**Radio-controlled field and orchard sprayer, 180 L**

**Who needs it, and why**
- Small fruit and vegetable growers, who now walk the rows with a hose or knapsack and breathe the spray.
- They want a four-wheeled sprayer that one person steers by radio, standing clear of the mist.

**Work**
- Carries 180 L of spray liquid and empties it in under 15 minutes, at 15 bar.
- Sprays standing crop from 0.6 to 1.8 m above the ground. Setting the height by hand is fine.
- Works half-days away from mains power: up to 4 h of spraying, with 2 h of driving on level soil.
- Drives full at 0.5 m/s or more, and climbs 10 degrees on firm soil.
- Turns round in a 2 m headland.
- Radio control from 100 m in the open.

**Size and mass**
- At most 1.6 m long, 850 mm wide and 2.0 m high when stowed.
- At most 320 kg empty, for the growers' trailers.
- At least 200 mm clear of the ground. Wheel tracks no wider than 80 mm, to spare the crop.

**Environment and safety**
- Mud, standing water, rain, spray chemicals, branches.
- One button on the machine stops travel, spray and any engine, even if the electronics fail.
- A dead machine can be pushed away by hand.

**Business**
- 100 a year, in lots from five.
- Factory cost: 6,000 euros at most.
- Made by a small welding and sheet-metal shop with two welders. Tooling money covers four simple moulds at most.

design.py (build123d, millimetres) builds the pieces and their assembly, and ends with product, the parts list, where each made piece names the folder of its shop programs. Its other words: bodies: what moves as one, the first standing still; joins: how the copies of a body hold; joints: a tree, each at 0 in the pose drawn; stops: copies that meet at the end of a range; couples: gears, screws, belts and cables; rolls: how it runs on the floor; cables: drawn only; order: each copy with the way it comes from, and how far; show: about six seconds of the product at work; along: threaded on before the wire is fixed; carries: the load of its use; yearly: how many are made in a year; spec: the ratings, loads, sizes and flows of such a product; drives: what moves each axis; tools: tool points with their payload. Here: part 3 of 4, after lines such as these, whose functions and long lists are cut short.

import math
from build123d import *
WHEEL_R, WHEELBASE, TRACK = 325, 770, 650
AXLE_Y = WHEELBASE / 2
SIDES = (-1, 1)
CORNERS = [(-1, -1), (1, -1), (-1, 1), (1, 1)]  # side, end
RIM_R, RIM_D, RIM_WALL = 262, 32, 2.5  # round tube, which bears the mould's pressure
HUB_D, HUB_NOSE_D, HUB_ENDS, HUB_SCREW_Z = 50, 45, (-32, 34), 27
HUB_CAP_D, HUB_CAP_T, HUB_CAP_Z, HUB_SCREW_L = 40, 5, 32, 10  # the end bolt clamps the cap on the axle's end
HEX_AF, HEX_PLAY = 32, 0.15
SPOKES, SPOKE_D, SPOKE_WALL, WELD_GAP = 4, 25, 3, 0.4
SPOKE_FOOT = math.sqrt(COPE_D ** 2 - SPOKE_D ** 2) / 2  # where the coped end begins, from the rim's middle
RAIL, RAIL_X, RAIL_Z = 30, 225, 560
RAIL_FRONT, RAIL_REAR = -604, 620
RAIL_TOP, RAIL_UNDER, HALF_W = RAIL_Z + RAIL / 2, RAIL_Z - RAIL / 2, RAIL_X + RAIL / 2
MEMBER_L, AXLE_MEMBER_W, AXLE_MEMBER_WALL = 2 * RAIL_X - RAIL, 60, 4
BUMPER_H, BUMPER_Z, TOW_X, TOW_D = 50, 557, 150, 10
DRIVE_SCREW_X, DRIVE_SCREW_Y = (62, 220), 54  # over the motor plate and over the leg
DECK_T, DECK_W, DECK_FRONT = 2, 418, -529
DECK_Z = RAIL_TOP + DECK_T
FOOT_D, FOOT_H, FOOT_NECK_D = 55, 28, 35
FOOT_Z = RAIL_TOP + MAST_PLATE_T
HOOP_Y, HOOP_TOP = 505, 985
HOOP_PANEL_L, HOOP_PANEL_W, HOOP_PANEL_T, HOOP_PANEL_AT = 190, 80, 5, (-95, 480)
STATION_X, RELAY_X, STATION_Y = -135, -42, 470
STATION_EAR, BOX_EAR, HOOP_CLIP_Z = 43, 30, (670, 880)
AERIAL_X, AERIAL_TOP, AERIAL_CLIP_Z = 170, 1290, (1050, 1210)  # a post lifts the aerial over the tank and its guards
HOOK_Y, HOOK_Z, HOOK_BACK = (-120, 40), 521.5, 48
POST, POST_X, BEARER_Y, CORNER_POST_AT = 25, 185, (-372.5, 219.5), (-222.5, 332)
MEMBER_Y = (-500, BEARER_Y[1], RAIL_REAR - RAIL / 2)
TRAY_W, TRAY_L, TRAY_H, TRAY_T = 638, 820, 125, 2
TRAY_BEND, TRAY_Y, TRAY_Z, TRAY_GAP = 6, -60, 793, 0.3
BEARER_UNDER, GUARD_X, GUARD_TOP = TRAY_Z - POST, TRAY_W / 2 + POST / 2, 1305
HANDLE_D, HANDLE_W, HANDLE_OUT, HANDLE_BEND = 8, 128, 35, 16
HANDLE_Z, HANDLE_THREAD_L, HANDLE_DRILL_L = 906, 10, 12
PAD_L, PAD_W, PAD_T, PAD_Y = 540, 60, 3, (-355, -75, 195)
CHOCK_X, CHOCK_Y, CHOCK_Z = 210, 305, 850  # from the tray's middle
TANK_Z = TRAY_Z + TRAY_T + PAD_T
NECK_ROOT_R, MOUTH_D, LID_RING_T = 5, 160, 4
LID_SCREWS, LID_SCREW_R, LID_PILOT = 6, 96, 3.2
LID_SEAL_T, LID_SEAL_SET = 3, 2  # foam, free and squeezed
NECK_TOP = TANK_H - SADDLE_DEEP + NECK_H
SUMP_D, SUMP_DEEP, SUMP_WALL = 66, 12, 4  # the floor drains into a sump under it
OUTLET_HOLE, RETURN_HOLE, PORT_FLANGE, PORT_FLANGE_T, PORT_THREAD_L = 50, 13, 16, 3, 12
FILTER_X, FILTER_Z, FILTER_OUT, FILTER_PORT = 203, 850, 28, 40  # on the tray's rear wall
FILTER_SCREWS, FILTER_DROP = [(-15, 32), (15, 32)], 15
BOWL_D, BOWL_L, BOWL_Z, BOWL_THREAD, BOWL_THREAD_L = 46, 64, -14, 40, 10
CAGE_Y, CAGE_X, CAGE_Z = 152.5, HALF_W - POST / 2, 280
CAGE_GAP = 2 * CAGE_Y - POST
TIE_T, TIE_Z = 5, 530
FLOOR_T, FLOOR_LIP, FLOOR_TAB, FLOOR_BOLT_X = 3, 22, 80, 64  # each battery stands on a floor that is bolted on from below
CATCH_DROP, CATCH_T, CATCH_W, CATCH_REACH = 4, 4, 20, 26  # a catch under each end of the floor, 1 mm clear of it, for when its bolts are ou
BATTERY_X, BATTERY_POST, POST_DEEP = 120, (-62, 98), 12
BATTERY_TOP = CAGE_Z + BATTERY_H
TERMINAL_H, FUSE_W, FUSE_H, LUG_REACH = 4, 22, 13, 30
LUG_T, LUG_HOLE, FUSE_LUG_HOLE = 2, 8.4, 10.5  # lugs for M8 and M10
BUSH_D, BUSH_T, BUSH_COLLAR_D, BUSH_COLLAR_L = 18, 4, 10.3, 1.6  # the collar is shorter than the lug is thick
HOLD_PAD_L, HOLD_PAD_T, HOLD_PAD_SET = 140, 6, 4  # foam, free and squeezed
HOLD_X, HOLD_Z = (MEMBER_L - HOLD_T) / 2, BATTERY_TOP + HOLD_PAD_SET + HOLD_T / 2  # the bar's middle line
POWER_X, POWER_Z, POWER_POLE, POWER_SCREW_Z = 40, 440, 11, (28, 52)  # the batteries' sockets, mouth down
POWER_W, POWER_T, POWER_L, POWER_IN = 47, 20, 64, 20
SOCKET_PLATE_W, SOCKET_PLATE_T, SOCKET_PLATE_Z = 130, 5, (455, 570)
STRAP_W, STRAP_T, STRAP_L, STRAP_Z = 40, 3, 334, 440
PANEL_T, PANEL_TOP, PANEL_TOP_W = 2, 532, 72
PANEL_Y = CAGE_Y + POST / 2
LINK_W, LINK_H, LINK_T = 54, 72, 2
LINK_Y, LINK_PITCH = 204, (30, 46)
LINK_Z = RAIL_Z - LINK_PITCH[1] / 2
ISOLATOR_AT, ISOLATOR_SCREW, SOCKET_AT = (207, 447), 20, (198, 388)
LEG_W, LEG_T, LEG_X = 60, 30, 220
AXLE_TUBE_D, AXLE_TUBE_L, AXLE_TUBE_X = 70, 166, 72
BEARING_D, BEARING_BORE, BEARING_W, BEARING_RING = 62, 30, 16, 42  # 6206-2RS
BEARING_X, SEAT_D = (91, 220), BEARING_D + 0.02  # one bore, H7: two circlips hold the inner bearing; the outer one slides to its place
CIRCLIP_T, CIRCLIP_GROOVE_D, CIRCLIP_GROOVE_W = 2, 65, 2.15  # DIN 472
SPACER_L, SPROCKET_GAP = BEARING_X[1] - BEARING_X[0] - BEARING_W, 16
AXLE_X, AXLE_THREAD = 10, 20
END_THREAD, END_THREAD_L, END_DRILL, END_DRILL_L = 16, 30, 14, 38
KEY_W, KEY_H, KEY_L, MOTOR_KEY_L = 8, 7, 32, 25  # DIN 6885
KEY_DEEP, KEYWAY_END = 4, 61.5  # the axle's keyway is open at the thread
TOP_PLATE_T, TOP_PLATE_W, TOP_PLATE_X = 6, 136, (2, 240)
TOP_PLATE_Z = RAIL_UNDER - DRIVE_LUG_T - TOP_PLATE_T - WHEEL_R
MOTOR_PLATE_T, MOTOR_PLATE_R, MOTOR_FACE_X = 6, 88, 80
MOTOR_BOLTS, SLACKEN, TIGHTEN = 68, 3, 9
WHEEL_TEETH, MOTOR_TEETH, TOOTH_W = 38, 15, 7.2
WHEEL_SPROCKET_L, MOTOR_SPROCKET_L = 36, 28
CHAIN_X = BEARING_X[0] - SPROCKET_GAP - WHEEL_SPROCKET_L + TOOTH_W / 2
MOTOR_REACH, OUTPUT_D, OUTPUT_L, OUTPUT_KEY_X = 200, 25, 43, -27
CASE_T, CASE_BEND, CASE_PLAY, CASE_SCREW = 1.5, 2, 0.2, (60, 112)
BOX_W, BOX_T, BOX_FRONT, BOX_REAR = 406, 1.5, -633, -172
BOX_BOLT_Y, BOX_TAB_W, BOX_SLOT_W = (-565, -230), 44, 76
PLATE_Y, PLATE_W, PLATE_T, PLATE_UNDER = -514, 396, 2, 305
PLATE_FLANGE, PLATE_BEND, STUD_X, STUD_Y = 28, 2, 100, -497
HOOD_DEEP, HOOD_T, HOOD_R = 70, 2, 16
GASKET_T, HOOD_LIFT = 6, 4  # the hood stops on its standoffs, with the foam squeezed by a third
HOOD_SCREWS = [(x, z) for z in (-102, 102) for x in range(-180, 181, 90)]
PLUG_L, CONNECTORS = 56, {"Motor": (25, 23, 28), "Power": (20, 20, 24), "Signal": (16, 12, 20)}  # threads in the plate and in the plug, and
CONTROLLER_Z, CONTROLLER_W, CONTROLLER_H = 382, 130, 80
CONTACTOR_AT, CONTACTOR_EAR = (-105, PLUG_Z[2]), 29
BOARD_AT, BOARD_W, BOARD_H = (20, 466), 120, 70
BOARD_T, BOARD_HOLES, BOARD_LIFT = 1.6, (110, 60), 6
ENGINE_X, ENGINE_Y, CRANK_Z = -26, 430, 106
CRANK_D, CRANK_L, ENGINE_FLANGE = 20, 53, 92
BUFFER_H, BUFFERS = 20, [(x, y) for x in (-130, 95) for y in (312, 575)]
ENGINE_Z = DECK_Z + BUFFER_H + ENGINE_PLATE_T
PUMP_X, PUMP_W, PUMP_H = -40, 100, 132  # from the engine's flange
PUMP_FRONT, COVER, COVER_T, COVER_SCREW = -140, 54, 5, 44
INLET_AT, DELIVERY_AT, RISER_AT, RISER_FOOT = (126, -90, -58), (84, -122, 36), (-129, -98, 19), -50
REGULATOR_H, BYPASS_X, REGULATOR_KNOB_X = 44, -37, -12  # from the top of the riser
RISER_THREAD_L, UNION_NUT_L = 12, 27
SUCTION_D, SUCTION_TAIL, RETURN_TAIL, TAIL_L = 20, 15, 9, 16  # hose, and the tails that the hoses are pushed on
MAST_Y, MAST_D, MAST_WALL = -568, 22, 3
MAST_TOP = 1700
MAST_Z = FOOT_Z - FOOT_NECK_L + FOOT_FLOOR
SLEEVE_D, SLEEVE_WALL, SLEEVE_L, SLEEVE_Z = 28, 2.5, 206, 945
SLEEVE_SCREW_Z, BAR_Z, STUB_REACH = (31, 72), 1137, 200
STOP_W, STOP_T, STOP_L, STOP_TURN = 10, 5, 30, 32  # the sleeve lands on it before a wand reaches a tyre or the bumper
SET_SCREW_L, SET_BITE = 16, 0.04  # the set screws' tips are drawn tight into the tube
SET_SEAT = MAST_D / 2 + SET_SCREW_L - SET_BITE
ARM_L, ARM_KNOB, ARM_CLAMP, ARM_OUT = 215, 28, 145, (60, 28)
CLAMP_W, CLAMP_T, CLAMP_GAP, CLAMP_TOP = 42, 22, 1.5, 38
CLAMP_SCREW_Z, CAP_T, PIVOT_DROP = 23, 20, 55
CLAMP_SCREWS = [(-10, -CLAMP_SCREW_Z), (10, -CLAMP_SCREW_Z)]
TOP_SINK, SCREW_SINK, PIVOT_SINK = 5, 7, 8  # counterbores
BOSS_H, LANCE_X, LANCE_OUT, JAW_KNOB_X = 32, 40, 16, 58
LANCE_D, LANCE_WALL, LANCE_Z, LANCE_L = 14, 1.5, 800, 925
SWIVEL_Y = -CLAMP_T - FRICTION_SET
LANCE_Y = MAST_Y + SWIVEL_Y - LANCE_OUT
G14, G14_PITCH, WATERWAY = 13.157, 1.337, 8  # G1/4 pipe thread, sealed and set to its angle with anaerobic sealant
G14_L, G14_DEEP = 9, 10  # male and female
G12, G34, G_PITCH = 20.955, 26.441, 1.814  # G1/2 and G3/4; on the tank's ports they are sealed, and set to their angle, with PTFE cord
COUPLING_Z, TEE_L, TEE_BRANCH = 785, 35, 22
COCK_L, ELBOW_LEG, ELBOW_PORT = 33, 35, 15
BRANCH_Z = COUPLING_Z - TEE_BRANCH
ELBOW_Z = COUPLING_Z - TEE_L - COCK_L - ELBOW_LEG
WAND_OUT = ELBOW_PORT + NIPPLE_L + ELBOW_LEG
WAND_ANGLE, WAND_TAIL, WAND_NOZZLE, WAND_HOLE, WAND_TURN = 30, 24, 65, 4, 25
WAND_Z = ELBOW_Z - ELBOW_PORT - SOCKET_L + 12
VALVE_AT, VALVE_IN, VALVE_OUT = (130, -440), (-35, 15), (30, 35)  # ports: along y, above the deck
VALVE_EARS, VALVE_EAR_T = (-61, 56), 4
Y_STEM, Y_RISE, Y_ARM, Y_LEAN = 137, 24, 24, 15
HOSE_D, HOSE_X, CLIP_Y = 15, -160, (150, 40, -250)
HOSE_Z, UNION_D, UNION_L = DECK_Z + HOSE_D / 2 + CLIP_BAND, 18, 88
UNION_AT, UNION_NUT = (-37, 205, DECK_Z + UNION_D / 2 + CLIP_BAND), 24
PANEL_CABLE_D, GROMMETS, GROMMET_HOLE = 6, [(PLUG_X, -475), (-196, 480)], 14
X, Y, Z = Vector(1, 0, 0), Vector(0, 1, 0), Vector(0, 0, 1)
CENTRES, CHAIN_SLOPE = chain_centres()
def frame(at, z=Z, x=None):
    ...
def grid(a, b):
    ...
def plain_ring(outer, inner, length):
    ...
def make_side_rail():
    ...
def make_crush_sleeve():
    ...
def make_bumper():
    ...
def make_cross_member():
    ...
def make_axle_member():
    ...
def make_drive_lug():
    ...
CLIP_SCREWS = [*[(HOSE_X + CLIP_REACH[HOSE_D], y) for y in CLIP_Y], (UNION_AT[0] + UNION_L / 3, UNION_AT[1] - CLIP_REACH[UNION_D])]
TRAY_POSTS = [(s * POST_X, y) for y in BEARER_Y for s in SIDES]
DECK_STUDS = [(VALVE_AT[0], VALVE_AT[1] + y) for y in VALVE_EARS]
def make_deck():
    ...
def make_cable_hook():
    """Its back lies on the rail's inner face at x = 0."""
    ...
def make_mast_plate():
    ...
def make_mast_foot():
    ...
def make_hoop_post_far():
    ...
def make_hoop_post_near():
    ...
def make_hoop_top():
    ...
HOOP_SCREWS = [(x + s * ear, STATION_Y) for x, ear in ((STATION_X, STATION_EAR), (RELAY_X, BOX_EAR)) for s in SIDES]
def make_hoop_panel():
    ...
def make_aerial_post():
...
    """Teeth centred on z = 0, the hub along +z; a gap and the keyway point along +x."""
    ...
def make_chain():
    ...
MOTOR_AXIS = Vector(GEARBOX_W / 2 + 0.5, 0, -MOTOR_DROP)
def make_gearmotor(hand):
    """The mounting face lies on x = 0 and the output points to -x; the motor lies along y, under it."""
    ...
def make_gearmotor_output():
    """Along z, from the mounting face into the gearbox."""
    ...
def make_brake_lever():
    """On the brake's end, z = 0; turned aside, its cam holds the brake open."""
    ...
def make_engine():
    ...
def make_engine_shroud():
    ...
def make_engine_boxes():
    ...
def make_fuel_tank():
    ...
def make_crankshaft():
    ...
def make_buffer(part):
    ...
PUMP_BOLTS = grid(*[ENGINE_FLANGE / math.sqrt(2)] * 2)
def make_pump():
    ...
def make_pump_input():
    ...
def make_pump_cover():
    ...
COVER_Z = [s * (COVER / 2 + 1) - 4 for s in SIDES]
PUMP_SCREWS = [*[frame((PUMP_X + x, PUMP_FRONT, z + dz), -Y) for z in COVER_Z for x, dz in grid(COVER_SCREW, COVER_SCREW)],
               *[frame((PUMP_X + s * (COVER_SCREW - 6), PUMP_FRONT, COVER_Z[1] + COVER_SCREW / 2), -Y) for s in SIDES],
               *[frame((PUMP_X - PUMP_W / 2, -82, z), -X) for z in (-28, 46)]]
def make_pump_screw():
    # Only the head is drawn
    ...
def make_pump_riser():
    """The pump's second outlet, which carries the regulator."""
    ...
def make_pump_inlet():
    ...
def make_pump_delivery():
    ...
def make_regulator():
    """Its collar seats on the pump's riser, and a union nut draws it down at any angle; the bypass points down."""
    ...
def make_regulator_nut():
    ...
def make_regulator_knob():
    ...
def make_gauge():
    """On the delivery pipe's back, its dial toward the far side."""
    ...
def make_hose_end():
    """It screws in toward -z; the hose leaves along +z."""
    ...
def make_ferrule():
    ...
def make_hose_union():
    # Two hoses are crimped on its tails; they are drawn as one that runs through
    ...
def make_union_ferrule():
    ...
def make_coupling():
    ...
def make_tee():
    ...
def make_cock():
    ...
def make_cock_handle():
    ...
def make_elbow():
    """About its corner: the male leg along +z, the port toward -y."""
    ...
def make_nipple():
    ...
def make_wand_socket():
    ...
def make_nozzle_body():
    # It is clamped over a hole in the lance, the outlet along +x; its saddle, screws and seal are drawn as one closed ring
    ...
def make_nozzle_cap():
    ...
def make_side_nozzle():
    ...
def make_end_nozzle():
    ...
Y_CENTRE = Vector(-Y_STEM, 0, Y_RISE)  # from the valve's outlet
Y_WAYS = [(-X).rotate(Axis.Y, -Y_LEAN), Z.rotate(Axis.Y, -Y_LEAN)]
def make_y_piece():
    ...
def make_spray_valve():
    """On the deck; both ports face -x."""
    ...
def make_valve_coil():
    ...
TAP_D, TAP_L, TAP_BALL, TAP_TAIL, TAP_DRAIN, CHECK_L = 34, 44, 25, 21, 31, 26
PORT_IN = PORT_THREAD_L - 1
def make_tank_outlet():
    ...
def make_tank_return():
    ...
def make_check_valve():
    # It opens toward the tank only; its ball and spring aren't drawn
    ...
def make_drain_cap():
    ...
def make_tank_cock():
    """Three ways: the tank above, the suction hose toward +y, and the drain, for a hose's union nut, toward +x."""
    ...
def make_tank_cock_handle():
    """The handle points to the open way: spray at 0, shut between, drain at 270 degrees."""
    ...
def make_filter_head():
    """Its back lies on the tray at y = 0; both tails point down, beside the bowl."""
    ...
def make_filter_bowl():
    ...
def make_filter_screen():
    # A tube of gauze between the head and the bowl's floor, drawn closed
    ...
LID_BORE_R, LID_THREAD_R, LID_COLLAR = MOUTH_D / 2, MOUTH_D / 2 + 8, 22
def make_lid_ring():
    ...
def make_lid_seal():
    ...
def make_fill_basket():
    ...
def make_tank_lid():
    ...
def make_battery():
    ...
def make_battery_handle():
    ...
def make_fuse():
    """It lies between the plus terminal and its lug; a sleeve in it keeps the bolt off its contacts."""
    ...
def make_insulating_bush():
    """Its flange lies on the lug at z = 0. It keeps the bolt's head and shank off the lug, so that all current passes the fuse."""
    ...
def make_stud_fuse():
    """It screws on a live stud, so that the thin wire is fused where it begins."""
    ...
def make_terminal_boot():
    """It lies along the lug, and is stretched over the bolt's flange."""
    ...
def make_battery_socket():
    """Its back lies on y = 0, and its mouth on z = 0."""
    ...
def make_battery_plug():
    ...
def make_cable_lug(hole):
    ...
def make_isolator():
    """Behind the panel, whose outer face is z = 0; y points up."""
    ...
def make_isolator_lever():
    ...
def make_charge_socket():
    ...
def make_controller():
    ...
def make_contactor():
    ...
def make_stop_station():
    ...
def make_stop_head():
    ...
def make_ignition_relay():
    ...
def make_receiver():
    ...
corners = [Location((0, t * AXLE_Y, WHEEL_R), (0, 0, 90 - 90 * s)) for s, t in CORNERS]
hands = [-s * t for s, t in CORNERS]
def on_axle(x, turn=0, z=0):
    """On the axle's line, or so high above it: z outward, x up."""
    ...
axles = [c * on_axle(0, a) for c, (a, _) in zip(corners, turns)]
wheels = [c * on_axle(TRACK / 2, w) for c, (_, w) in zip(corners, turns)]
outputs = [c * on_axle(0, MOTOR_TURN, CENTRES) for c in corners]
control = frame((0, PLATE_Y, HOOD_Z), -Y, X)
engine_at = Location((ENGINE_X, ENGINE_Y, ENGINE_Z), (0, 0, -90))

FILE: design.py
pump_at = Pos(ENGINE_X, ENGINE_Y, ENGINE_Z + CRANK_Z)
regulator_at = pump_at * Pos(RISER_AT)
tank_at = Pos(0, TRAY_Y, TANK_Z)
neck_at = tank_at * Pos(0, 0, NECK_TOP)
lid_bolts = [neck_at * p for p in PolarLocations(LID_SCREW_R, LID_SCREWS)]
tank_ports = [tank_at * Pos(at) for at, _ in TANK_PORTS]
tap_at, check_at = (port * Pos(0, 0, PORT_IN - PORT_FLANGE_T - PORT_THREAD_L - drop) for port, drop in zip(tank_ports, (SUMP_DEEP, 0)))
filter_at = Pos(FILTER_X, TRAY_Y + TRAY_L / 2, FILTER_Z)
bowl_at = filter_at * Pos(0, FILTER_OUT, BOWL_Z)
suction_ends = [tap_at * frame((0, TAP_TAIL, -TAP_BALL), Y, -Z), *[filter_at * frame((s * FILTER_PORT, FILTER_OUT, -FILTER_DROP), -Z, s * X) for s in (1, -1)],
                pump_at * frame(Vector(INLET_AT) - X * TAIL_L, X, Y)]
return_end = check_at * frame((0, 0, -CHECK_L), -Z)
chocks = [frame((i * (TRAY_W / 2 - TRAY_T), TRAY_Y + j * CHOCK_Y, CHOCK_Z), -i * X, Y) for i, j in CORNERS]
chocks += [frame((i * CHOCK_X, TRAY_Y + j * (TRAY_L / 2 - TRAY_T), CHOCK_Z), -j * Y, X) for i, j in CORNERS]
cable_clips = [*[frame((RAIL / 2 - RAIL_X, HOOP_Y, z), X, Y) for z in HOOP_CLIP_Z], *[frame((AERIAL_X - POST / 2, HOOP_Y, z), -X, -Y) for z in AERIAL_CLIP_Z]]
receiver_at = Pos(AERIAL_X, HOOP_Y, AERIAL_TOP + HOOP_PANEL_T)
brake_levers = [c * Pos(MOTOR_FACE_X, 0, CENTRES) * frame(MOTOR_AXIS + Y * hand * MOTOR_REACH, hand * Y, -Z) for c, hand in zip(corners, hands)]
sockets = {kind: [control * frame((x, y, -PLATE_T), -Z, X) for x, y in at] for kind, at in SOCKETS.items()}
deck_studs = [Pos(x, y, DECK_Z) for x, y in DECK_STUDS]
batteries = [Location((s * BATTERY_X, 0, CAGE_Z), (0, 0, 90 - 90 * s)) for s in SIDES]
clamps = [Pos(s * (out + ARM_CLAMP), MAST_Y, BAR_Z) for s, out in zip(SIDES, ARM_OUT)]
swivels = [c * Pos(0, SWIVEL_Y, -PIVOT_DROP) * Rot(0, 90 - 90 * s, 0) for s, c in zip(SIDES, clamps)]
lances = [Pos(s * (out + ARM_CLAMP + LANCE_X), LANCE_Y, 0) for s, out in zip(SIDES, ARM_OUT)]
wands = [l * Location((0, -WAND_OUT, WAND_Z), (0, 0, 90 - s * (90 + WAND_TURN))) for s, l in zip(SIDES, lances)]
cocks = [l * Location((0, 0, COUPLING_Z - TEE_L), (0, 0, 90 * s)) for s, l in zip(SIDES, lances)]
nozzles = [l * Pos(0, 0, z) * Rot(0, 90 - 90 * s, 0) for s, l in zip(SIDES, lances) for z in NOZZLE_HEIGHTS]
set_knobs = [frame((0, MAST_Y, SLEEVE_Z + SLEEVE_SCREW_Z[1]), -Y), *[frame((s * (out + ARM_KNOB), MAST_Y, BAR_Z)) for s, out in zip(SIDES, ARM_OUT)]]
lock_bolt = frame((0, MAST_Y, SLEEVE_Z + SLEEVE_SCREW_Z[0]), -Y)
y_at = Vector(VALVE_AT[0] - 25, VALVE_AT[1] + VALVE_OUT[0], DECK_Z + VALVE_OUT[1])
hose_ends = [*[l * frame((0, TEE_BRANCH, BRANCH_Z), Y) for l in lances],
             *[frame(y_at + Y_CENTRE + way * Y_ARM, way) for way in Y_WAYS],
             frame((y_at.X, VALVE_AT[1] + VALVE_IN[0], DECK_Z + VALVE_IN[1]), -X),
             pump_at * frame(DELIVERY_AT, -Z),
             regulator_at * frame((BYPASS_X, 0, REGULATOR_H - 14), -Z)]
cage_bolts = [frame((s * (HALF_W + STRAP_T), t * CAGE_Y, STRAP_Z), s * X) for s, t in CORNERS]
posts = [Vector(s * (BATTERY_X + BATTERY_POST[0]), t * BATTERY_POST[1], BATTERY_TOP + TERMINAL_H) for s in SIDES for t in (-s, s)]  # near plus and minus, far plus and minus
lug_ways = [Y if p.Y > 0 else (Y - X * math.copysign(1, p.X)).normalized() for p in posts]
lugs = [frame(p + Z * lift, Z, way) for p, way, lift in zip(posts, lug_ways, 2 * (FUSE_H, 0))]
bolt_seats = [lug * Pos(0, 0, LUG_T + lift) for lug, lift in zip(lugs, 2 * (BUSH_T, 0))]
battery_sockets = [Pos(s * POWER_X, MEMBER_Y[1] - RAIL / 2, POWER_Z) for s in SIDES]
floors = [Pos(s * BATTERY_X, 0, CAGE_Z - FLOOR_T) for s in SIDES]
catches = [frame((s * BATTERY_X, t * CAGE_Y, CAGE_Z - CATCH_DROP), -Z, -t * Y) for s in SIDES for t in SIDES]
switch_at = [frame((-HALF_W, y, z), -X, -Y) for y, z in (ISOLATOR_AT, SOCKET_AT)]

if __name__ == "__main__":
    def each(places, piece):
        return [place * piece for place in places]

    flange_nut, stud_nut, lock_nut_m4 = make_nut(8, high=8, flange=18), make_nut(6, high=6, flange=14), make_nut(4, collar=1.8)
    motors = {hand: make_gearmotor(hand) for hand in SIDES}
    grip, sheet_screw = make_knob_grip(), make_tapping_screw(4.8, 9.5)
    assembly = Compound(children=[
        *each([frame((s * RAIL_X, RAIL_FRONT, RAIL_Z), Y, s * X) for s in SIDES], make_side_rail()),  # Side rail
        *each([Pos(s * RAIL_X, y, RAIL_UNDER) for y in BOX_BOLT_Y for s in SIDES], make_crush_sleeve()),  # Crush sleeve
        frame((HALF_W, RAIL_FRONT - RAIL / 2, BUMPER_Z), -X, -Y) * make_bumper(),  # Bumper-1
        *each([frame((-MEMBER_L / 2, y, RAIL_Z), X, Y) for y in MEMBER_Y], make_cross_member()),  # Cross member
        *each([frame((-MEMBER_L / 2, t * AXLE_Y, RAIL_Z), X, Y) for t in SIDES], make_axle_member()),  # Axle member
        *each([c * Pos(x, 0, TOP_PLATE_Z + TOP_PLATE_T) for c in corners for x in DRIVE_SCREW_X], make_drive_lug()),  # Drive lug
        Pos(0, 0, RAIL_TOP) * make_deck(),  # Deck-1
        Pos(0, MAST_Y, RAIL_TOP) * make_mast_plate(),  # Mast plate-1
        Pos(0, MAST_Y, FOOT_Z) * make_mast_foot(),  # Mast foot-1
        Pos(-RAIL_X, HOOP_Y, RAIL_TOP) * make_hoop_post_near(),  # Hoop post near-1
        Pos(RAIL_X, HOOP_Y, RAIL_TOP) * make_hoop_post_far(),  # Hoop post far-1
        frame((-HALF_W, HOOP_Y, HOOP_TOP - RAIL / 2), X, Y) * make_hoop_top(),  # Hoop top-1
        Pos(*HOOP_PANEL_AT, HOOP_TOP) * make_hoop_panel(),  # Hoop panel-1
        Pos(AERIAL_X, HOOP_Y, HOOP_TOP) * make_aerial_post(),  # Aerial post-1
        Pos(AERIAL_X, HOOP_Y, AERIAL_TOP) * make_aerial_plate(),  # Aerial plate-1
        *each([Pos(x, y, RAIL_TOP) for x, y in TRAY_POSTS], make_tray_post()),  # Tray post
        Pos(*CORNER_POST_AT, RAIL_TOP) * make_corner_post(),  # Corner post-1
        *each([frame((-TRAY_W / 2, y, TRAY_Z - POST / 2), X, Y) for y in BEARER_Y], make_tray_bearer()),  # Tray bearer
        *each([frame((s * POST_X, BEARER_Y[0] + POST / 2, TRAY_Z - POST / 2), Y, X) for s in SIDES], make_tray_runner()),  # Tray runner
        frame((POST / 2 - POST_X, PAD_Y[1], TRAY_Z - POST / 2), X, Y) * make_tray_rib(),  # Tray rib-1
        *each([Pos(s * GUARD_X, y, BEARER_UNDER) for y in BEARER_Y for s in SIDES], make_guard_post()),  # Guard post
        *each([frame((s * GUARD_X, BEARER_Y[0] - POST / 2, GUARD_TOP - POST / 2), Y, X) for s in SIDES], make_guard_top()),  # Guard top
        Pos(0, TRAY_Y, TRAY_Z) * make_tray(),  # Tray-1
        *each([Pos(s * CAGE_X, t * CAGE_Y, CAGE_Z) for s, t in CORNERS], make_cage_post()),  # Cage post
        *each([frame((s * HALF_W, t * CAGE_Y, STRAP_Z), -s * X) for s, t in CORNERS], make_post_sleeve()),  # Post sleeve
        *each([frame((POST / 2 - CAGE_X, t * CAGE_Y, CAGE_Z + POST / 2), X, Y) for t in SIDES], make_cage_cross()),  # Cage cross
        *each([Pos(x, t * CAGE_Y, CAGE_Z) for t in SIDES for x in BOSS_X], make_floor_boss()),  # Floor boss
        *each([Pos(s * BATTERY_X, t * CAGE_Y, CAGE_Z - CATCH_DROP) for t in SIDES for s in SIDES], make_catch_boss()),  # Catch boss
        *each([frame((s * CAGE_X, -CAGE_GAP / 2, CAGE_Z + POST / 2), Y, X) for s in SIDES], make_cage_side()),  # Cage side
        *each([Pos(s * CAGE_X, 0, TIE_Z) for s in SIDES], make_cage_tie()),  # Cage tie
        Pos(0, 0, HOLD_Z) * make_hold_down_bar(),  # Hold-down bar-1
        frame((0, MEMBER_Y[1] - RAIL / 2, SOCKET_PLATE_Z[0]), -Y, X) * make_socket_plate(),  # Socket plate-1
        frame((-HALF_W, PANEL_Y, CAGE_Z), X, Y) * make_switch_panel(),  # Switch panel-1
        frame((HALF_W - PANEL_T, PANEL_Y, CAGE_Z), X, Y) * make_side_panel(),  # Side panel-1
        *each([frame((s * STUD_X, STUD_Y, RAIL_UNDER), -Z) for s in SIDES], make_weld_stud()),  # Weld stud
        *each([stud * Pos(0, 0, -DECK_T) for stud in deck_studs], make_clinch_stud(6, 15)),  # Deck stud
        *each([frame((s * MEMBER_L / 2, y, HOOK_Z), Z, -s * X) for y in HOOK_Y for s in SIDES], make_cable_hook()),  # Cable hook
        *each([frame((s * GUARD_X, y + t * POST / 2, GUARD_TOP - POST / 2), t * Y, X) for t, y in zip(SIDES, BEARER_Y) for s in SIDES], make_tube_plug(POST, POST)),  # Guard plug
        *each([*[frame((s * RAIL_X, RAIL_REAR, RAIL_Z), Y, X) for s in SIDES], *[frame((s * HALF_W, HOOP_Y, HOOP_TOP - RAIL / 2), s * X, Y) for s in SIDES]], make_tube_plug(RAIL, RAIL)),  # Rail plug
        *each([frame((s * HALF_W, RAIL_FRONT - RAIL / 2, BUMPER_Z), s * X, Y) for s in SIDES], make_tube_plug(RAIL, BUMPER_H)),  # Bumper plug
        *each([frame((s * HALF_W, LINK_Y, LINK_Z), s * X, Y) for s in SIDES], make_link_plate()),  # Link plate
        *each([frame((s * (HALF_W + LINK_T), y, z), s * X) for s in SIDES for y, z in LINK_SCREWS], sheet_screw),  # Link screw
        Pos(0, TRAY_Y - TRAY_L / 2, HANDLE_Z) * make_handle(),  # Handle-1
        *each([frame((s * HANDLE_W / 2, TRAY_Y - TRAY_L / 2 + TRAY_T, HANDLE_Z), Y) for s in SIDES], make_button_screw(5, 10)),  # Handle screw
        *each([Pos(x, y, DECK_Z) for x, y in GROMMETS], make_grommet()),  # Grommet

        *each([c * Pos(LEG_X, 0, LEG_FOOT) for c in corners], make_leg()),  # Leg
        *each([c * on_axle(AXLE_TUBE_X) for c in corners], make_axle_tube()),  # Axle tube
        *each([c * Pos(0, 0, TOP_PLATE_Z) for c in corners], make_top_plate()),  # Top plate
        *each([c * on_axle(MOTOR_FACE_X - MOTOR_PLATE_T) for c in corners], make_motor_plate()),  # Motor plate
        *each([c * frame((x, y, TOP_PLATE_Z), -Z) for c in corners for x, y in DRIVE_SCREWS], make_socket_screw(10, 16)),  # Drive screw

        *each([c * on_axle(x) for c in corners for x in BEARING_X], plain_ring(BEARING_D, BEARING_RING + 0.2, BEARING_W)),  # Bearing outer ring
        *each([c * on_axle(x) for c in corners for x in (BEARING_X[0] - CIRCLIP_T, BEARING_X[0] + BEARING_W)], make_circlip()),  # Circlip
        *each([a * Pos(0, 0, x) for a in axles for x in BEARING_X], plain_ring(BEARING_RING, BEARING_BORE, BEARING_W)),  # Bearing inner ring
        *each([a * Pos(0, 0, AXLE_X) for a in axles], make_axle()),  # Axle
        *each([a * Pos(0, 0, BEARING_X[0] + BEARING_W) for a in axles], make_bearing_spacer()),  # Bearing spacer
        *each([a * Pos(0, 0, BEARING_X[0] - SPROCKET_GAP) for a in axles], make_sprocket_spacer()),  # Sprocket spacer
        *each([a * Pos(0, 0, BEARING_X[1] + BEARING_W) for a in axles], make_thrust_ring()),  # Thrust ring
        *each([a * frame((BEARING_BORE / 2 - KEY_DEEP, 0, AXLE_X + KEYWAY_END - KEY_L / 2), X, Z) for a in axles], make_key(KEY_W, KEY_H, KEY_L, square=True)),  # Axle key
        *each([a * Pos(0, 0, CHAIN_X) for a in axles], make_sprocket(WHEEL_TEETH, 56, WHEEL_SPROCKET_L, BEARING_BORE, KEY_W, 18.3)),  # Wheel sprocket
        *each([a * Pos(0, 0, CHAIN_X - TOOTH_W / 2 - 3) for a in axles], plain_ring(37, 21, 3)),  # Axle washer
        *each([a * frame((0, 0, CHAIN_X - TOOTH_W / 2 - 3), -Z) for a in axles], make_nut(20, collar=6)),  # Axle nut
        *[c * Pos(MOTOR_FACE_X, 0, CENTRES) * motors[1] for c, hand in zip(corners, hands) if hand > 0],  # Gearmotor right
        *[c * Pos(MOTOR_FACE_X, 0, CENTRES) * motors[-1] for c, hand in zip(corners, hands) if hand < 0],  # Gearmotor left
        *each([o * Pos(0, 0, MOTOR_FACE_X) for o in outputs], make_gearmotor_output()),  # Gearmotor output
        *each(brake_levers, make_brake_lever()),  # Brake lever
        *each([c * frame((MOTOR_FACE_X - MOTOR_PLATE_T, y, CENTRES + z), -X) for c in corners for y, z in grid(MOTOR_BOLTS, MOTOR_BOLTS)], make_flange_bolt(8, 20)),  # Motor bolt
        *each([o * frame((OUTPUT_D / 2 - KEY_DEEP, 0, MOTOR_FACE_X + OUTPUT_KEY_X), X, Z) for o in outputs], make_key(KEY_W, KEY_H, MOTOR_KEY_L)),  # Motor key
        *each([o * Pos(0, 0, CHAIN_X) for o in outputs], make_sprocket(MOTOR_TEETH, 45, MOTOR_SPROCKET_L, OUTPUT_D, KEY_W, 15.8, screw=True)),  # Motor sprocket
        *each([o * frame((OUTPUT_D / 2 - KEY_DEEP + KEY_H + 8, 0, CHAIN_X + MOTOR_SPROCKET_L / 2), X) for o in outputs], make_set_screw()),  # Sprocket screw
        *each([c * on_axle(CHAIN_X) for c in corners], make_chain()),  # Chain
        *each([Pos(0, t * AXLE_Y, WHEEL_R) for t in SIDES], make_chain_case()),  # Chain case
        *each([c * frame((x, y, TOP_PLATE_Z - CASE_T), -Z) for c in corners for x, y in CASE_SCREWS], make_button_screw(6, 10)),  # Case screw

        *each(wheels, make_hub()),  # Hub
        *each([w * Pos(0, 0, HUB_CAP_Z) for w in wheels], make_hub_cap()),  # Hub cap
        *each([w * Pos(0, 0, SPOKE_D / 2) for w in wheels], make_hub_disc()),  # Hub disc
        *each([w * Rot(0, 0, k * 360 / SPOKES) * frame((RIM_R - SPOKE_FOOT, 0, 0), -X, Y) for w in wheels for k in range(SPOKES)], make_spoke()),  # Spoke
        *each(wheels, make_rim()),  # Rim
        *each(wheels, make_tyre()),  # Tyre
        *each([w * frame((0, HEX_AF / 2 + HUB_SCREW_L, HUB_SCREW_Z), Y, X) for w in wheels], make_hex_bolt(8, HUB_SCREW_L)),  # Hub screw
        *each([w * Pos(0, 0, HUB_CAP_Z + HUB_CAP_T) for w in wheels], plain_ring(30, 17, 3)),  # End washer
        *each([w * Pos(0, 0, HUB_CAP_Z + HUB_CAP_T + 3) for w in wheels], make_hex_bolt(END_THREAD, 35)),  # End bolt

        Pos(0, -AXLE_Y, WHEEL_R) * make_box_side_near(),  # Box side near-1
        Pos(0, -AXLE_Y, WHEEL_R) * make_box_side_far(),  # Box side far-1
        Pos(0, -AXLE_Y, WHEEL_R) * make_box_wrapper(),  # Box wrapper-1
        *each([Pos(s * RAIL_X, y, z) for y, z in zip(BOX_BOLT_Y, (FOOT_Z, RAIL_TOP)) for s in SIDES], make_flange_bolt(8, 50)),  # Box bolt
        *each([frame((s * RAIL_X, y, RAIL_UNDER - BOX_T), -Z) for y in BOX_BOLT_Y for s in SIDES], flange_nut),  # Box nut

        control * make_control_plate(),  # Control plate-1
        *each([frame((s * STUD_X, STUD_Y, RAIL_UNDER - PLATE_T), -Z) for s in SIDES], stud_nut),  # Plate nut
        *each([control * Pos(x, y, -PLATE_T) for x, y in HOOD_SCREWS], plain_ring(HOOD_POST_D, 4, HOOD_LIFT + PLATE_T)),  # Hood standoff
        *each([control * Pos(x, y, -PLATE_T) for x, y in BOARD_POSTS], make_board_standoff()),  # Board standoff
        *each([control * Pos(x, y, -PLATE_T) for x, y in EAR_STUDS], make_clinch_stud(4, 12)),  # Ear stud
        *each(sockets["Motor"], make_panel_socket(*CONNECTORS["Motor"])),  # Motor socket
        *each(sockets["Motor"], make_cable_plug(*CONNECTORS["Motor"])),  # Motor plug
        *each([control * Pos(at) for at in SOCKETS["Motor"]], make_nut(25, 30, 5)),  # Motor socket nut
        *each(sockets["Power"], make_panel_socket(*CONNECTORS["Power"])),  # Power socket
        *each(sockets["Power"], make_cable_plug(*CONNECTORS["Power"])),  # Power plug
        *each([control * Pos(at) for at in SOCKETS["Power"]], make_nut(20, 24, 5)),  # Power socket nut
        *each(sockets["Signal"], make_panel_socket(*CONNECTORS["Signal"])),  # Signal socket
        *each(sockets["Signal"], make_cable_plug(*CONNECTORS["Signal"])),  # Signal plug
        *each([*[control * Pos(at) for at in SOCKETS["Signal"]], switch_at[1] * frame((0, 0, -PANEL_T), -Z)], make_nut(16, 20, 5)),  # Gland nut
        control * Pos(*on_plate(0, CONTROLLER_Z), 0) * make_controller(),  # Motor controller-1
        control * Pos(*on_plate(*CONTACTOR_AT), 0) * make_contactor(),  # Contactor-1
        *each([control * Pos(*on_plate(CONTACTOR_AT[0] + s * 13, CONTACTOR_AT[1]), 31) * Rot(0, 0, 180) for s in SIDES], make_stud_fuse()),  # Board fuse
        *each([control * Pos(x, y, 3) for x, y in EAR_STUDS], lock_nut_m4),  # Ear nut
        control * Pos(*on_plate(*BOARD_AT), BOARD_LIFT) * make_control_board(),  # Control board-1
        *each([control * Pos(x, y, BOARD_LIFT + BOARD_T) for x, y in BOARD_POSTS], make_socket_screw(3, 5)),  # Board screw
        control * make_hood_gasket(),  # Hood gasket-1
        control * Pos(0, 0, HOOD_LIFT) * make_hood(),  # Hood-1
        *each([control * Pos(x, y, HOOD_LIFT + HOOD_T) for x, y in HOOD_SCREWS], make_button_screw(4, 8)),  # Hood screw
        *each(batteries, make_battery()),  # Battery
        *each(batteries, make_battery_handle()),  # Battery handle
        *each(floors, make_battery_floor()),  # Battery floor
        *each([floor * frame((x, y, 0), -Z) for floor in floors for x, y in FLOOR_BOLTS], make_flange_bolt(8, 20)),  # Floor bolt
        *each(catches, make_battery_catch()),  # Battery catch
        *each([c * Pos(0, 0, CATCH_T) for c in catches], make_flange_bolt(8, 20)),  # Catch bolt
        *each([lug * Pos(0, 0, -FUSE_H) for lug in lugs[::2]], make_fuse()),  # Fuse
        *each(lugs[1::2], make_cable_lug(LUG_HOLE)),  # Cable lug
        *each(lugs[::2], make_cable_lug(FUSE_LUG_HOLE)),  # Plus cable lug
        *each([lug * Pos(0, 0, LUG_T) for lug in lugs[::2]], make_insulating_bush()),  # Insulating bush
        *each(bolt_seats[1::2], make_flange_bolt(8, 12)),  # Terminal bolt
        *each(bolt_seats[::2], make_flange_bolt(8, 30)),  # Fuse bolt
        *each([seat * Pos(0, 0, -LUG_T) for seat in bolt_seats], make_terminal_boot()),  # Terminal boot
        *each([Pos(s * BATTERY_X, 0, BATTERY_TOP + HOLD_PAD_SET - HOLD_PAD_T) for s in SIDES], make_hold_down_pad()),  # Hold-down pad
        *each(battery_sockets, make_battery_socket()),  # Battery socket
        *each(battery_sockets, make_battery_plug()),  # Battery plug
        *each([socket * frame((0, POWER_T, z), Y) for socket in battery_sockets for z in POWER_SCREW_Z], make_socket_screw(5, 25)),  # Socket screw
        *each([frame((s * HALF_W, 0, STRAP_Z), s * X, Y) for s in SIDES], make_strap()),  # Strap
        *each(cage_bolts, make_flange_bolt(8, 40)),  # Strap bolt
        *each([b * frame((0, 0, -STRAP_T - POST), -Z) for b in cage_bolts], flange_nut),  # Strap nut
        switch_at[0] * make_isolator(),  # Isolator-1
        switch_at[0] * make_isolator_lever(),  # Isolator lever-1
        *each([frame((-HALF_W, y, z), -X) for y, z in ISOLATOR_SCREWS], make_button_screw(5, 12)),  # Isolator screw
        switch_at[0] * frame((-14, 12, -43), -Z, X) * make_stud_fuse(),  # Charge fuse-1
        switch_at[1] * make_charge_socket(),  # Charge socket-1
        Pos(STATION_X, STATION_Y, HOOP_TOP + HOOP_PANEL_T) * make_stop_station(),  # Stop station-1
        Pos(STATION_X, STATION_Y, HOOP_TOP + HOOP_PANEL_T) * make_stop_head(),  # Stop button-1
        Pos(RELAY_X, STATION_Y, HOOP_TOP + HOOP_PANEL_T) * make_ignition_relay(),  # Ignition relay-1
        receiver_at * make_receiver(),  # Receiver-1
        *each([*[Pos(x, y, HOOP_TOP + HOOP_PANEL_T + 3) for x, y in HOOP_SCREWS], *[receiver_at * Pos(s * BOX_EAR, 0, 3) for s in SIDES]], make_button_screw(5, 8)),  # Station screw
        *each(cable_clips, make_p_clip(PANEL_CABLE_D)),  # Cable clip
        *each([clip * Pos(0, 0, 2) for clip in cable_clips], sheet_screw),  # Cable clip screw

        *each([Pos(x, y, DECK_Z) for x, y in BUFFERS], make_buffer("foot")),  # Buffer foot
        *each([Pos(x, y, DECK_Z) for x, y in BUFFERS], make_buffer("rubber")),  # Buffer rubber
        *each([Pos(x, y, DECK_Z) for x, y in BUFFERS], make_buffer("stud")),  # Buffer stud
        *each([frame((x, y, RAIL_TOP), -Z) for x, y in BUFFERS], make_flange_bolt(8, 10)),  # Buffer bolt
        *each([Pos(x, y, ENGINE_Z) for x, y in BUFFERS], flange_nut),  # Buffer nut
        Pos(0, 0, DECK_Z + BUFFER_H) * make_engine_plate(),  # Engine plate-1
        engine_at * make_engine(),  # Engine-1
        engine_at * make_engine_shroud(),  # Engine shroud-1
        engine_at * make_engine_boxes(),  # Engine silencer-1
        engine_at * make_fuel_tank(),  # Engine tank-1
        engine_at * make_crankshaft(),  # Crankshaft-1
        engine_at * Pos(CRANK_L - 22, 0, CRANK_Z + CRANK_D / 2 - 3) * make_key(5, 5, 36),  # Crank key-1
        *each([frame((x, y, DECK_Z + BUFFER_H), -Z) for x, y in ENGINE_BOLTS], make_flange_bolt(8, 30)),  # Engine bolt
        *each([Pos(x, y, ENGINE_Z + 15) for x, y in ENGINE_BOLTS], flange_nut),  # Engine nut
        pump_at * make_pump(),  # Pump-1
        pump_at * make_pump_input(),  # Pump input-1
        *each([pump_at * Pos(PUMP_X, PUMP_FRONT, z) for z in COVER_Z], make_pump_cover()),  # Pump cover
        *each([pump_at * place for place in PUMP_SCREWS], make_pump_screw()),  # Pump screw
        pump_at * make_pump_riser(),  # Pump riser-1
        pump_at * make_pump_inlet(),  # Pump inlet-1
        pump_at * make_pump_delivery(),  # Pump delivery-1
        pump_at * make_gauge(),  # Pump gauge-1
        *each([pump_at * frame((x, -10, z), -Y) for x, z in PUMP_BOLTS], make_hex_bolt(8, 25)),  # Pump bolt
        regulator_at * make_regulator(),  # Regulator-1
        regulator_at * make_regulator_knob(),  # Regulator knob-1
        regulator_at * make_regulator_nut(),  # Regulator nut-1

        *each([Pos(0, y, TRAY_Z + TRAY_T) for y in PAD_Y], make_tank_pad()),  # Tank pad
        *each(chocks, make_tank_chock()),  # Tank chock
        tank_at * make_tank(),  # Tank-1
        neck_at * make_lid_seal(),  # Lid seal-1
        neck_at * Pos(0, 0, LID_SEAL_SET) * make_lid_ring(),  # Lid ring-1
        *each([b * Pos(0, 0, LID_SEAL_SET + LID_RING_T) for b in lid_bolts], make_tapping_screw(4.2, 16)),  # Lid screw
        neck_at * Pos(0, 0, LID_SEAL_SET + LID_COLLAR) * make_fill_basket(),  # Fill basket-1
        neck_at * Pos(0, 0, LID_SEAL_SET + LID_COLLAR) * make_tank_lid(),  # Tank lid-1
        tank_ports[0] * make_tank_outlet(),  # Tank outlet-1
        tap_at * frame((TAP_DRAIN - PORT_IN, 0, -TAP_BALL), -X, Y) * make_drain_cap(),  # Drain cap-1
        tap_at * make_tank_cock(),  # Tank cock-1
        tap_at * make_tank_cock_handle(),  # Tank cock handle-1
        filter_at * make_filter_head(),  # Filter head-1
        bowl_at * make_filter_bowl(),  # Filter bowl-1
        bowl_at * Pos(0, 0, 3 - BOWL_L) * make_filter_screen(),  # Filter screen-1
        *each([filter_at * frame((x, -TRAY_T, z), -Y) for x, z in FILTER_SCREWS], make_button_screw(5, 10)),  # Filter screw
        *each([end * Pos(0, 0, TAIL_L / 2) for end in suction_ends], make_worm_clip(SUCTION_D)),  # Suction clip
        tank_ports[1] * make_tank_return(),  # Tank return-1
        check_at * make_check_valve(),  # Check valve-1
        return_end * Pos(0, 0, TAIL_L / 2) * make_worm_clip(HOSE_D),  # Return clip-1
        Pos(*VALVE_AT, DECK_Z) * make_spray_valve(),  # Spray valve-1
        Pos(*VALVE_AT, DECK_Z) * make_valve_coil(),  # Valve coil-1
        *each([stud * Pos(0, 0, VALVE_EAR_T) for stud in deck_studs], stud_nut),  # Valve nut
        Pos(y_at) * make_y_piece(),  # Y piece-1
        *each(hose_ends, make_hose_end()),  # Hose end
        *each(hose_ends, make_ferrule()),  # Ferrule
        Pos(UNION_AT) * make_hose_union(),  # Hose union-1
        *each([Pos(UNION_AT) * frame(s * X * UNION_NUT / 2, s * X) for s in SIDES], make_union_ferrule()),  # Union ferrule
        *each([Pos(x, y, DECK_Z) for x, y in CLIP_SCREWS[:-1]], make_p_clip(HOSE_D)),  # Hose clip
        Location((*CLIP_SCREWS[-1], DECK_Z), (0, 0, -90)) * make_p_clip(UNION_D),  # Union clip-1
        *each([Pos(x, y, DECK_Z + 2) for x, y in CLIP_SCREWS], sheet_screw),  # Clip screw

        Pos(0, MAST_Y, MAST_Z) * make_mast(),  # Mast-1
        Pos(0, MAST_Y, MAST_TOP) * make_round_plug(),  # Mast plug-1
        Location((0, MAST_Y, SLEEVE_Z - STOP_L), (0, 0, STOP_TURN)) * Pos((MAST_D + STOP_T) / 2, 0, 0) * make_mast_stop(),  # Mast stop-1
        frame((-MAST_D / 2 - 20, MAST_Y, FOOT_Z + FOOT_H / 2), -X) * make_socket_screw(8, 20),  # Mast screw-1
        Pos(0, MAST_Y, SLEEVE_Z) * make_sleeve(),  # Sleeve-1
        *each([frame((s * STUB_FOOT, MAST_Y, BAR_Z), s * X, Z) for s in SIDES], make_stub()),  # Stub
        *each([frame((s * out, MAST_Y, BAR_Z), s * X, Z) for s, out in zip(SIDES, ARM_OUT)], make_arm()),  # Arm
        *each([k * Pos(0, 0, SLEEVE_D / 2) for k in (*set_knobs, lock_bolt)], make_nut(8, 14, 6.5)),  # Weld nut
        *each([k * Pos(0, 0, SET_SEAT) for k in set_knobs], grip),  # Set knob
        *each([k * Pos(0, 0, SET_SEAT) for k in set_knobs], make_knob_stud(SET_SCREW_L)),  # Set knob stud
        lock_bolt * Pos(0, 0, SET_SEAT) * make_hex_bolt(8, SET_SCREW_L),  # Lock bolt-1
        *each(clamps, make_bar_clamp()),  # Bar clamp
        *each(clamps, make_clamp_cap()),  # Clamp cap
        *each([c * frame((0, y, CLAMP_SCREW_Z), s * Y) for c in clamps for s, y in zip(SIDES, (TOP_SINK - CLAMP_T, CAP_T))], plain_ring(18, 6.4, 1.6)),  # Clamp top washer
        *each([c * frame((0, TOP_SINK - CLAMP_T - 1.6, CLAMP_SCREW_Z), -Y) for c in clamps], make_button_screw(6, 50)),  # Clamp top screw
        *each([c * frame((0, CAP_T + 1.6, CLAMP_SCREW_Z), Y, Z - X / 2) for c in clamps], make_wing_nut(6)),  # Clamp wing nut
        *each([c * frame((x, y, z), s * Y) for c in clamps for s, y in zip(SIDES, (SCREW_SINK - CLAMP_T, CAP_T)) for x, z in CLAMP_SCREWS], plain_ring(10, 5.3, 1)),  # Clamp washer
        *each([c * frame((x, SCREW_SINK - CLAMP_T - 1, z), -Y) for c in clamps for x, z in CLAMP_SCREWS], make_socket_screw(5, 45)),  # Clamp screw
        *each([c * frame((x, CAP_T + 1, z), Y) for c in clamps for x, z in CLAMP_SCREWS], make_nut(5, collar=1.5)),  # Clamp nut
        *each([c * frame((0, -CLAMP_GAP - PIVOT_SINK, -PIVOT_DROP), Y, X) for c in clamps], make_carriage_bolt(60)),  # Pivot bolt
        *each([s * frame((0, -BOSS_H, 0), -Y) for s in swivels], plain_ring(30, 8.4, 2)),  # Pivot washer
        *each([s * frame((0, -BOSS_H - 2, 0), -Y, X + Z) for s in swivels], make_wing_nut(8)),  # Pivot wing nut
        *each(swivels, make_swivel()),  # Swivel
        *each([s * frame((0, 0, 0), Y) for s in swivels], make_friction_washer()),  # Friction washer
        *each(swivels, make_jaw()),  # Jaw
        *each([s * frame((JAW_KNOB_X, 1.5, 0), -Y) for s in swivels], flange_nut),  # Jaw nut
        *each([s * frame((JAW_KNOB_X, -BOSS_H, 0), -Y, X) * Rot(0, 0, 30) for s in swivels], grip),  # Jaw knob
        *each([s * frame((JAW_KNOB_X, -BOSS_H, 0), -Y) for s in swivels], make_knob_stud(35)),  # Jaw knob stud
        *each([l * Pos(0, 0, LANCE_Z) for l in lances], make_lance()),  # Lance
        *each([l * Pos(0, 0, LANCE_Z + LANCE_L) for l in lances], make_lance_plug()),  # Lance plug
        *each(nozzles, make_nozzle_body()),  # Nozzle body
        *each(nozzles, make_nozzle_cap()),  # Nozzle cap
        *each([l * Pos(0, 0, COUPLING_Z) for l in lances], make_coupling()),  # Coupling
        *each([l * Pos(0, 0, COUPLING_Z) for l in lances], make_tee()),  # Tee
        *each(cocks, make_cock()),  # Cock
        *each(cocks, make_cock_handle()),  # Cock handle
        *each([l * e for l in lances for e in (Pos(0, 0, ELBOW_Z), frame((0, -WAND_OUT, ELBOW_Z), Y, -X))], make_elbow()),  # Elbow
        *each([l * frame((0, -ELBOW_PORT, ELBOW_Z), Y) for l in lances], make_nipple()),  # Nipple
        *each([l * Pos(0, -WAND_OUT, ELBOW_Z - ELBOW_PORT) for l in lances], make_wand_socket()),  # Wand socket
        *each(wands, make_wand()),  # Wand
        *each([w * Pos(0, 0, -WAND_NOZZLE) for w in wands], make_side_nozzle()),  # Side nozzle
        *each([w * frame(WAND_TIP, WAND_WAY) for w in wands], make_end_nozzle()),  # End nozzle
    ])


# ---- Names of copies
def named(piece, *numbers):
    return [f"{piece}-{n}" for n in numbers or [1]]


def share(k, **pieces):
    """The k-th set of copies: each piece with its number of copies in a set."""
    return [f"{piece.replace('_', ' ')}-{each * (k - 1) + n + 1}" for piece, each in pieces.items() for n in range(each)]


def every(**pieces):
    return share(1, **pieces)


def joined(how, firsts, seconds):
    """Each of the first copies with its partner; a short list of partners is gone through in equal shares."""
    return [[a, seconds[i * len(seconds) // len(firsts)], how] for i, a in enumerate(firsts)]


def put(copies, way, travel):
    return {"put": copies, "from": list(way), "travel": travel}


def threaded(copies, *moves):
    return {"put": copies, "path": [list(move) for move in moves]}


# ---- Pieces
SLATE, GREY, BLACK, ORANGE = "#343d52 paint", "#484a4f paint", "#16171a paint", "#e8491d paint"
STEEL, SHEET, STAINLESS = "mild steel S235", "steel DC01", "stainless steel 304"


def made(material, finish, *names):
    return {name: {"folder": name.lower().replace(" ", "_").replace("-", "_"), "material": material, "finish": finish} for name in names}


def standard(size, *names, finish="zinc steel"):
    return {name: {"bought": size, "finish": finish} for name in names}


def unit(title, *parts):
    """The parts of a bought unit: name, material, finish, grams, and any threads."""
    return {name: {"bought": title, "material": material, "finish": finish, "grams": grams, **({"threads": threads} if threads else {})}
            for name, material, finish, grams, *threads in parts}


def thread(male, d, at, way, length):
    pitch = {3: 0.5, 5: 0.8, 6: 1, 8: 1.25, 12: 1, 16: 1.5, 20: 1.5, 23: 1, 25: 1.5, BOWL_THREAD: 2.5, G14: G14_PITCH, G12: G_PITCH, G34: G_PITCH, 2 * LID_THREAD_R: 4}[d]
    return {"male": male, "d": d, "pitch": pitch, "from": list(Vector(at)), "to": list(Vector(at) + way * length)}


def outer(d, length, at=(0, 0, 0), way=-Z):
    return thread(True, d, at, way, length)


def inner(d, length, at=(0, 0, 0), way=Z):
    return thread(False, d, at, way, length)


def flange_bolts(length, *names):
    return unit(f"hex flange bolt M8 x {length}, class 8.8, zinc plated, DIN 6921", *[(name, "steel, class 8.8", "zinc steel", 10 + 0.4 * length, outer(8, length)) for name in names])


def flange_nuts(d, grams, *names):
    return unit(f"serrated flange nut M{d}, class 8, zinc plated, DIN 6923", *[(name, "steel, class 8", "zinc steel", grams, inner(d, d)) for name in names])


def star_knob(name, length):
    return unit(f"star knob 48, M8x{length} stud", (name, "PA6-GF30", "black plastic", 14), (f"{name} stud", "zinc steel", "zinc steel", 8 + 0.4 * length, outer(8, length)))


def fitting(name, title, grams, *threads):
    return unit(title, (name, "brass", "brass", grams, *threads))


def connector(kind, title, socket_grams, plug_grams):
    mount, coupling, _ = CONNECTORS[kind]
    return {**unit(f"panel socket M{coupling}, {title}, keyed, IP67", (f"{kind} socket", "brass", "nickel plated brass", socket_grams, outer(mount, 10), outer(coupling, 10, (0, 0, 4), Z))),
            **unit(f"cable plug M{coupling}, {title}, keyed, IP67", (f"{kind} plug", "PA6-GF30", "black plastic", plug_grams, inner(coupling, 8, (0, 0, 6))))}


MALE_END = outer(G14, G14_L, way=Z)
MOTOR_THREADS = [inner(8, 16, (0, y, z), X) for y, z in grid(MOTOR_BOLTS, MOTOR_BOLTS)]

pieces = {
    **made(STEEL, SLATE, "Side rail", "Crush sleeve", "Bumper", "Cross member", "Axle member", "Drive lug", "Deck", "Cable hook", "Mast plate", "Mast foot",
           "Hoop post near", "Hoop post far", "Hoop top", "Hoop panel", "Aerial post", "Aerial plate",
           "Tray post", "Corner post", "Tray bearer", "Tray runner", "Tray rib", "Guard post", "Guard top", "Tray",
           "Cage post", "Post sleeve", "Cage cross", "Floor boss", "Catch boss", "Cage side", "Cage tie", "Battery floor", "Battery catch", "Hold-down bar", "Socket plate",
           "Switch panel", "Side panel", "Link plate", "Strap",
           "Leg", "Axle tube", "Top plate", "Motor plate"),
    **made(STEEL, BLACK, "Hub", "Hub cap", "Hub disc", "Spoke", "Rim", "Engine plate"),
    **made(STEEL, "zinc steel", "Bearing spacer", "Sprocket spacer", "Thrust ring", "Control plate"),
    **made(STEEL, ORANGE, "Sleeve", "Stub", "Arm"),
    **made(SHEET, GREY, "Box side near", "Box side far", "Box wrapper", "Chain case"),
    **made("steel C45", "zinc steel", "Axle"),
    **made(STAINLESS, "stainless steel", "Handle", "Mast", "Mast stop", "Lance", "Lance plug", "Wand"),
    **made("rubber NR", "#262322 rubber", "Tyre"),
    **made("rubber EPDM", "black rubber", "Tank pad", "Tank chock"),
    **made("rubber NBR", "black rubber", "Friction washer"),
    **made("foam", "black foam", "Hood gasket", "Hold-down pad"),  # closed-cell EPDM
    **made("HDPE", "#f4f4f0 plastic", "Tank"),
    **made("ABS", "black plastic", "Hood"),
    **made("PA12", "black plastic", "Bar clamp", "Clamp cap", "Swivel", "Jaw"),
    **made("FR4", "green", "Control board"),

    **standard("ISO7380 M5x10", "Handle screw", "Filter screw"), **standard("ISO7380 M5x12", "Isolator screw"), **standard("ISO7380 M5x8", "Station screw"),
    **standard("TAPPING 4.8x9.5", "Link screw", "Clip screw", "Cable clip screw"), **standard("ISO7380 M6x10", "Case screw"),
    **standard("ISO7380 M4x8", "Hood screw"), **standard("ISO7380 M6x50", "Clamp top screw"),
    **standard("ISO4762 M10x16", "Drive screw"), **standard("ISO4017 M8x10", "Hub screw"), **standard("ISO4762 M8x20", "Mast screw"),
    **standard("ISO4762 M5x45", "Clamp screw"), **standard("ISO7089 M5", "Clamp washer"), **standard("ISO7040 M5", "Clamp nut"),
    **standard("ISO4762 M3x5", "Board screw"), **standard("ISO4026 M6x8", "Sprocket screw"), **standard("ISO4762 M5x25", "Socket screw"),
    **standard("ISO4017 M16x35", "End bolt"), **standard("ISO7089 M16", "End washer"), **standard("ISO4017 M8x25", "Pump bolt"), **standard("ISO4017 M8x16", "Lock bolt"),
    **standard("ISO7040 M20", "Axle nut"), **standard("ISO7089 M20", "Axle washer"),
    **standard("DIN315 M6", "Clamp wing nut", finish="blackened steel"), **standard("DIN315 M8", "Pivot wing nut"),
    **standard("TAPPING 4.2x16", "Lid screw", finish="stainless steel"),
    **standard("STUD M6x15", "Deck stud"), **standard("STANDOFF M4x6", "Hood standoff"), **standard("STUD M4x12", "Ear stud"), **standard("ISO10511 M4", "Ear nut"),
    **flange_bolts(10, "Buffer bolt"), **flange_bolts(20, "Motor bolt", "Floor bolt", "Catch bolt"), **flange_bolts(30, "Engine bolt", "Fuse bolt"), **flange_bolts(40, "Strap bolt"),
    **flange_bolts(12, "Terminal bolt"), **flange_bolts(50, "Box bolt"),
    **flange_nuts(8, 8, "Box nut", "Strap nut", "Buffer nut", "Engine nut", "Jaw nut"), **flange_nuts(6, 4, "Plate nut", "Valve nut"),
    **unit("carriage bolt M8 x 60, DIN 603, class 4.6, zinc plated", ("Pivot bolt", "zinc steel", "zinc steel", 26, outer(8, 22, (0, 0, -38)))),
    **unit("blind press-in standoff M3 x 8 for a 4.2 hole, steel", ("Board standoff", "zinc steel", "zinc steel", 0.7, inner(3, BOARD_POST_THREAD, (0, 0, PLATE_T + BOARD_LIFT), -Z))),
    **unit("large washer ISO7093 M6, 18 x 1.6", ("Clamp top washer", "steel", "zinc steel", 2.8)),
    **unit("hexagon weld nut M8, DIN 929", ("Weld nut", STEEL, ORANGE, 6, inner(8, 6.5))),
    **unit("weld stud M6 x 12, ISO 13918 PT, steel 4.8, copper plated", ("Weld stud", STEEL, "copper plated steel", 2.3, outer(6, 10, (0, 0, 2), Z))),
    **unit("gland lock nut M16 x 1.5", ("Gland nut", "PA6", "black plastic", 1, inner(16, 5))),
    **unit("gland lock nut M20 x 1.5", ("Power socket nut", "PA6", "black plastic", 1.3, inner(20, 5))),
    **unit("gland lock nut M25 x 1.5", ("Motor socket nut", "PA6", "black plastic", 1.8, inner(25, 5))),
    **unit("bore circlip DIN 472 62 x 2, groove 65 x 2.15", ("Circlip", "spring steel", "blackened steel", 12)),
    **unit("mudguard washer 8.4 x 30 x 2", ("Pivot washer", STAINLESS, "stainless steel", 10)),
    **unit("parallel key DIN6885 B 8 x 7 x 32, steel C45", ("Axle key", "steel C45", "bright steel", 14)),
    **unit("parallel key DIN6885 A 8 x 7 x 25, steel C45", ("Motor key", "steel C45", "bright steel", 10)),
    **unit("parallel key DIN6885 A 5 x 5 x 36, steel C45", ("Crank key", "steel C45", "bright steel", 7)),
    **unit("tube end plug for tube 25 x 25 x 1-2.5", ("Guard plug", "polyethylene", "#343d52 plastic", 4)),
    **unit("tube end plug for tube 30 x 30 x 1-2.5", ("Rail plug", "polyethylene", "black plastic", 5)),
    **unit("tube end plug for tube 50 x 30 x 1-2.5", ("Bumper plug", "polyethylene", "#343d52 plastic", 8)),
    **unit("tube end plug for round tube 22 x 3", ("Mast plug", "polyethylene", "white plastic", 2)),
    **unit("rubber grommet for a 14 mm hole in 2 mm sheet", ("Grommet", "rubber", "black rubber", 1)),
    **unit("P-clip 6 mm, band 12 wide, M5", ("Cable clip", "steel", "zinc steel", 5)), **unit("P-clip 15 mm, band 12 wide, M5", ("Hose clip", "steel", "zinc steel", 8)),
    **unit("P-clip 18 mm, band 12 wide, M5", ("Union clip", "steel", "zinc steel", 9)),
    **unit("worm-drive hose clip 12-22, band 9, DIN 3017", ("Suction clip", STAINLESS, "stainless steel", 13)),
    **unit("worm-drive hose clip 10-16, band 9, DIN 3017", ("Return clip", STAINLESS, "stainless steel", 12)),
    **star_knob("Set knob", SET_SCREW_L), **star_knob("Jaw knob", 35),

    **unit("ball bearing 6206-2RS, 30 x 62 x 16", ("Bearing outer ring", "bearing steel 100Cr6", "steel", 125), ("Bearing inner ring", "bearing steel 100Cr6", "steel", 75)),
    **unit("sprocket 08B-1, 38 teeth, bore 30, keyway 8", ("Wheel sprocket", "steel C45", "steel", 1350)),
    **unit("sprocket 08B-1, 15 teeth, bore 25, keyway 8", ("Motor sprocket", "steel C45", "steel", 303, inner(6, 6.7, (22.5, 0, MOTOR_SPROCKET_L / 2), -X))),
    **unit("roller chain 08B-1, simplex, 48 pitches", ("Chain", "steel", "grey steel", 427)),
    **unit("helical-bevel gear motor 24 V 250 W, 80:1, 37.5 rpm, 59 N m, 159 N m peak, with thermal switch, spring-applied brake and release lever, IP65",
           ("Gearmotor right", "cast aluminium", "black paint", 6700, *MOTOR_THREADS), ("Gearmotor left", "cast aluminium", "black paint", 6700, *MOTOR_THREADS),
           ("Gearmotor output", "steel C45", "steel", 350), ("Brake lever", "zinc steel", "zinc steel", 75)),

    **unit("four-stroke petrol engine 163 cc 3.6 kW with recoil start",
           ("Engine", "cast aluminium", "aluminium", 10900, *[inner(8, 18, (0, y, CRANK_Z + z), -X) for y, z in PUMP_BOLTS]),
           ("Engine shroud", "pressed steel", "#c0281e paint", 1100), ("Engine silencer", "pressed steel", "black paint", 1000),
           ("Engine tank", "steel", "white paint", 900), ("Crankshaft", "forged steel", "steel", 250)),
    **unit("rubber buffer mount 30 x 20 M8, stud 18 mm and tapped hole", ("Buffer foot", "zinc steel", "zinc steel", 13, inner(8, 9)),
           ("Buffer rubber", "rubber, 55 shore a", "black rubber", 13), ("Buffer stud", "zinc steel", "zinc steel", 18, outer(8, 18, (0, 0, BUFFER_H), Z))),
    **unit("two-piston spray pump with reduction gear and engine flange, 20 L/min, 3 MPa",
           ("Pump", "cast aluminium", "black paint", 5200), ("Pump input", "steel C45", "steel", 220), ("Pump cover", "aluminium", "aluminium", 60), ("Pump screw", "zinc steel", "zinc steel", 3),
           ("Pump riser", "cast aluminium", "grey paint", 190, outer(G12, RISER_THREAD_L, RISER_AT, Z)), ("Pump inlet", "brass", "brass", 190),
           ("Pump delivery", "brass", "brass", 170, inner(G14, G14_DEEP, DELIVERY_AT)), ("Pump gauge", STAINLESS, "stainless steel", 160)),
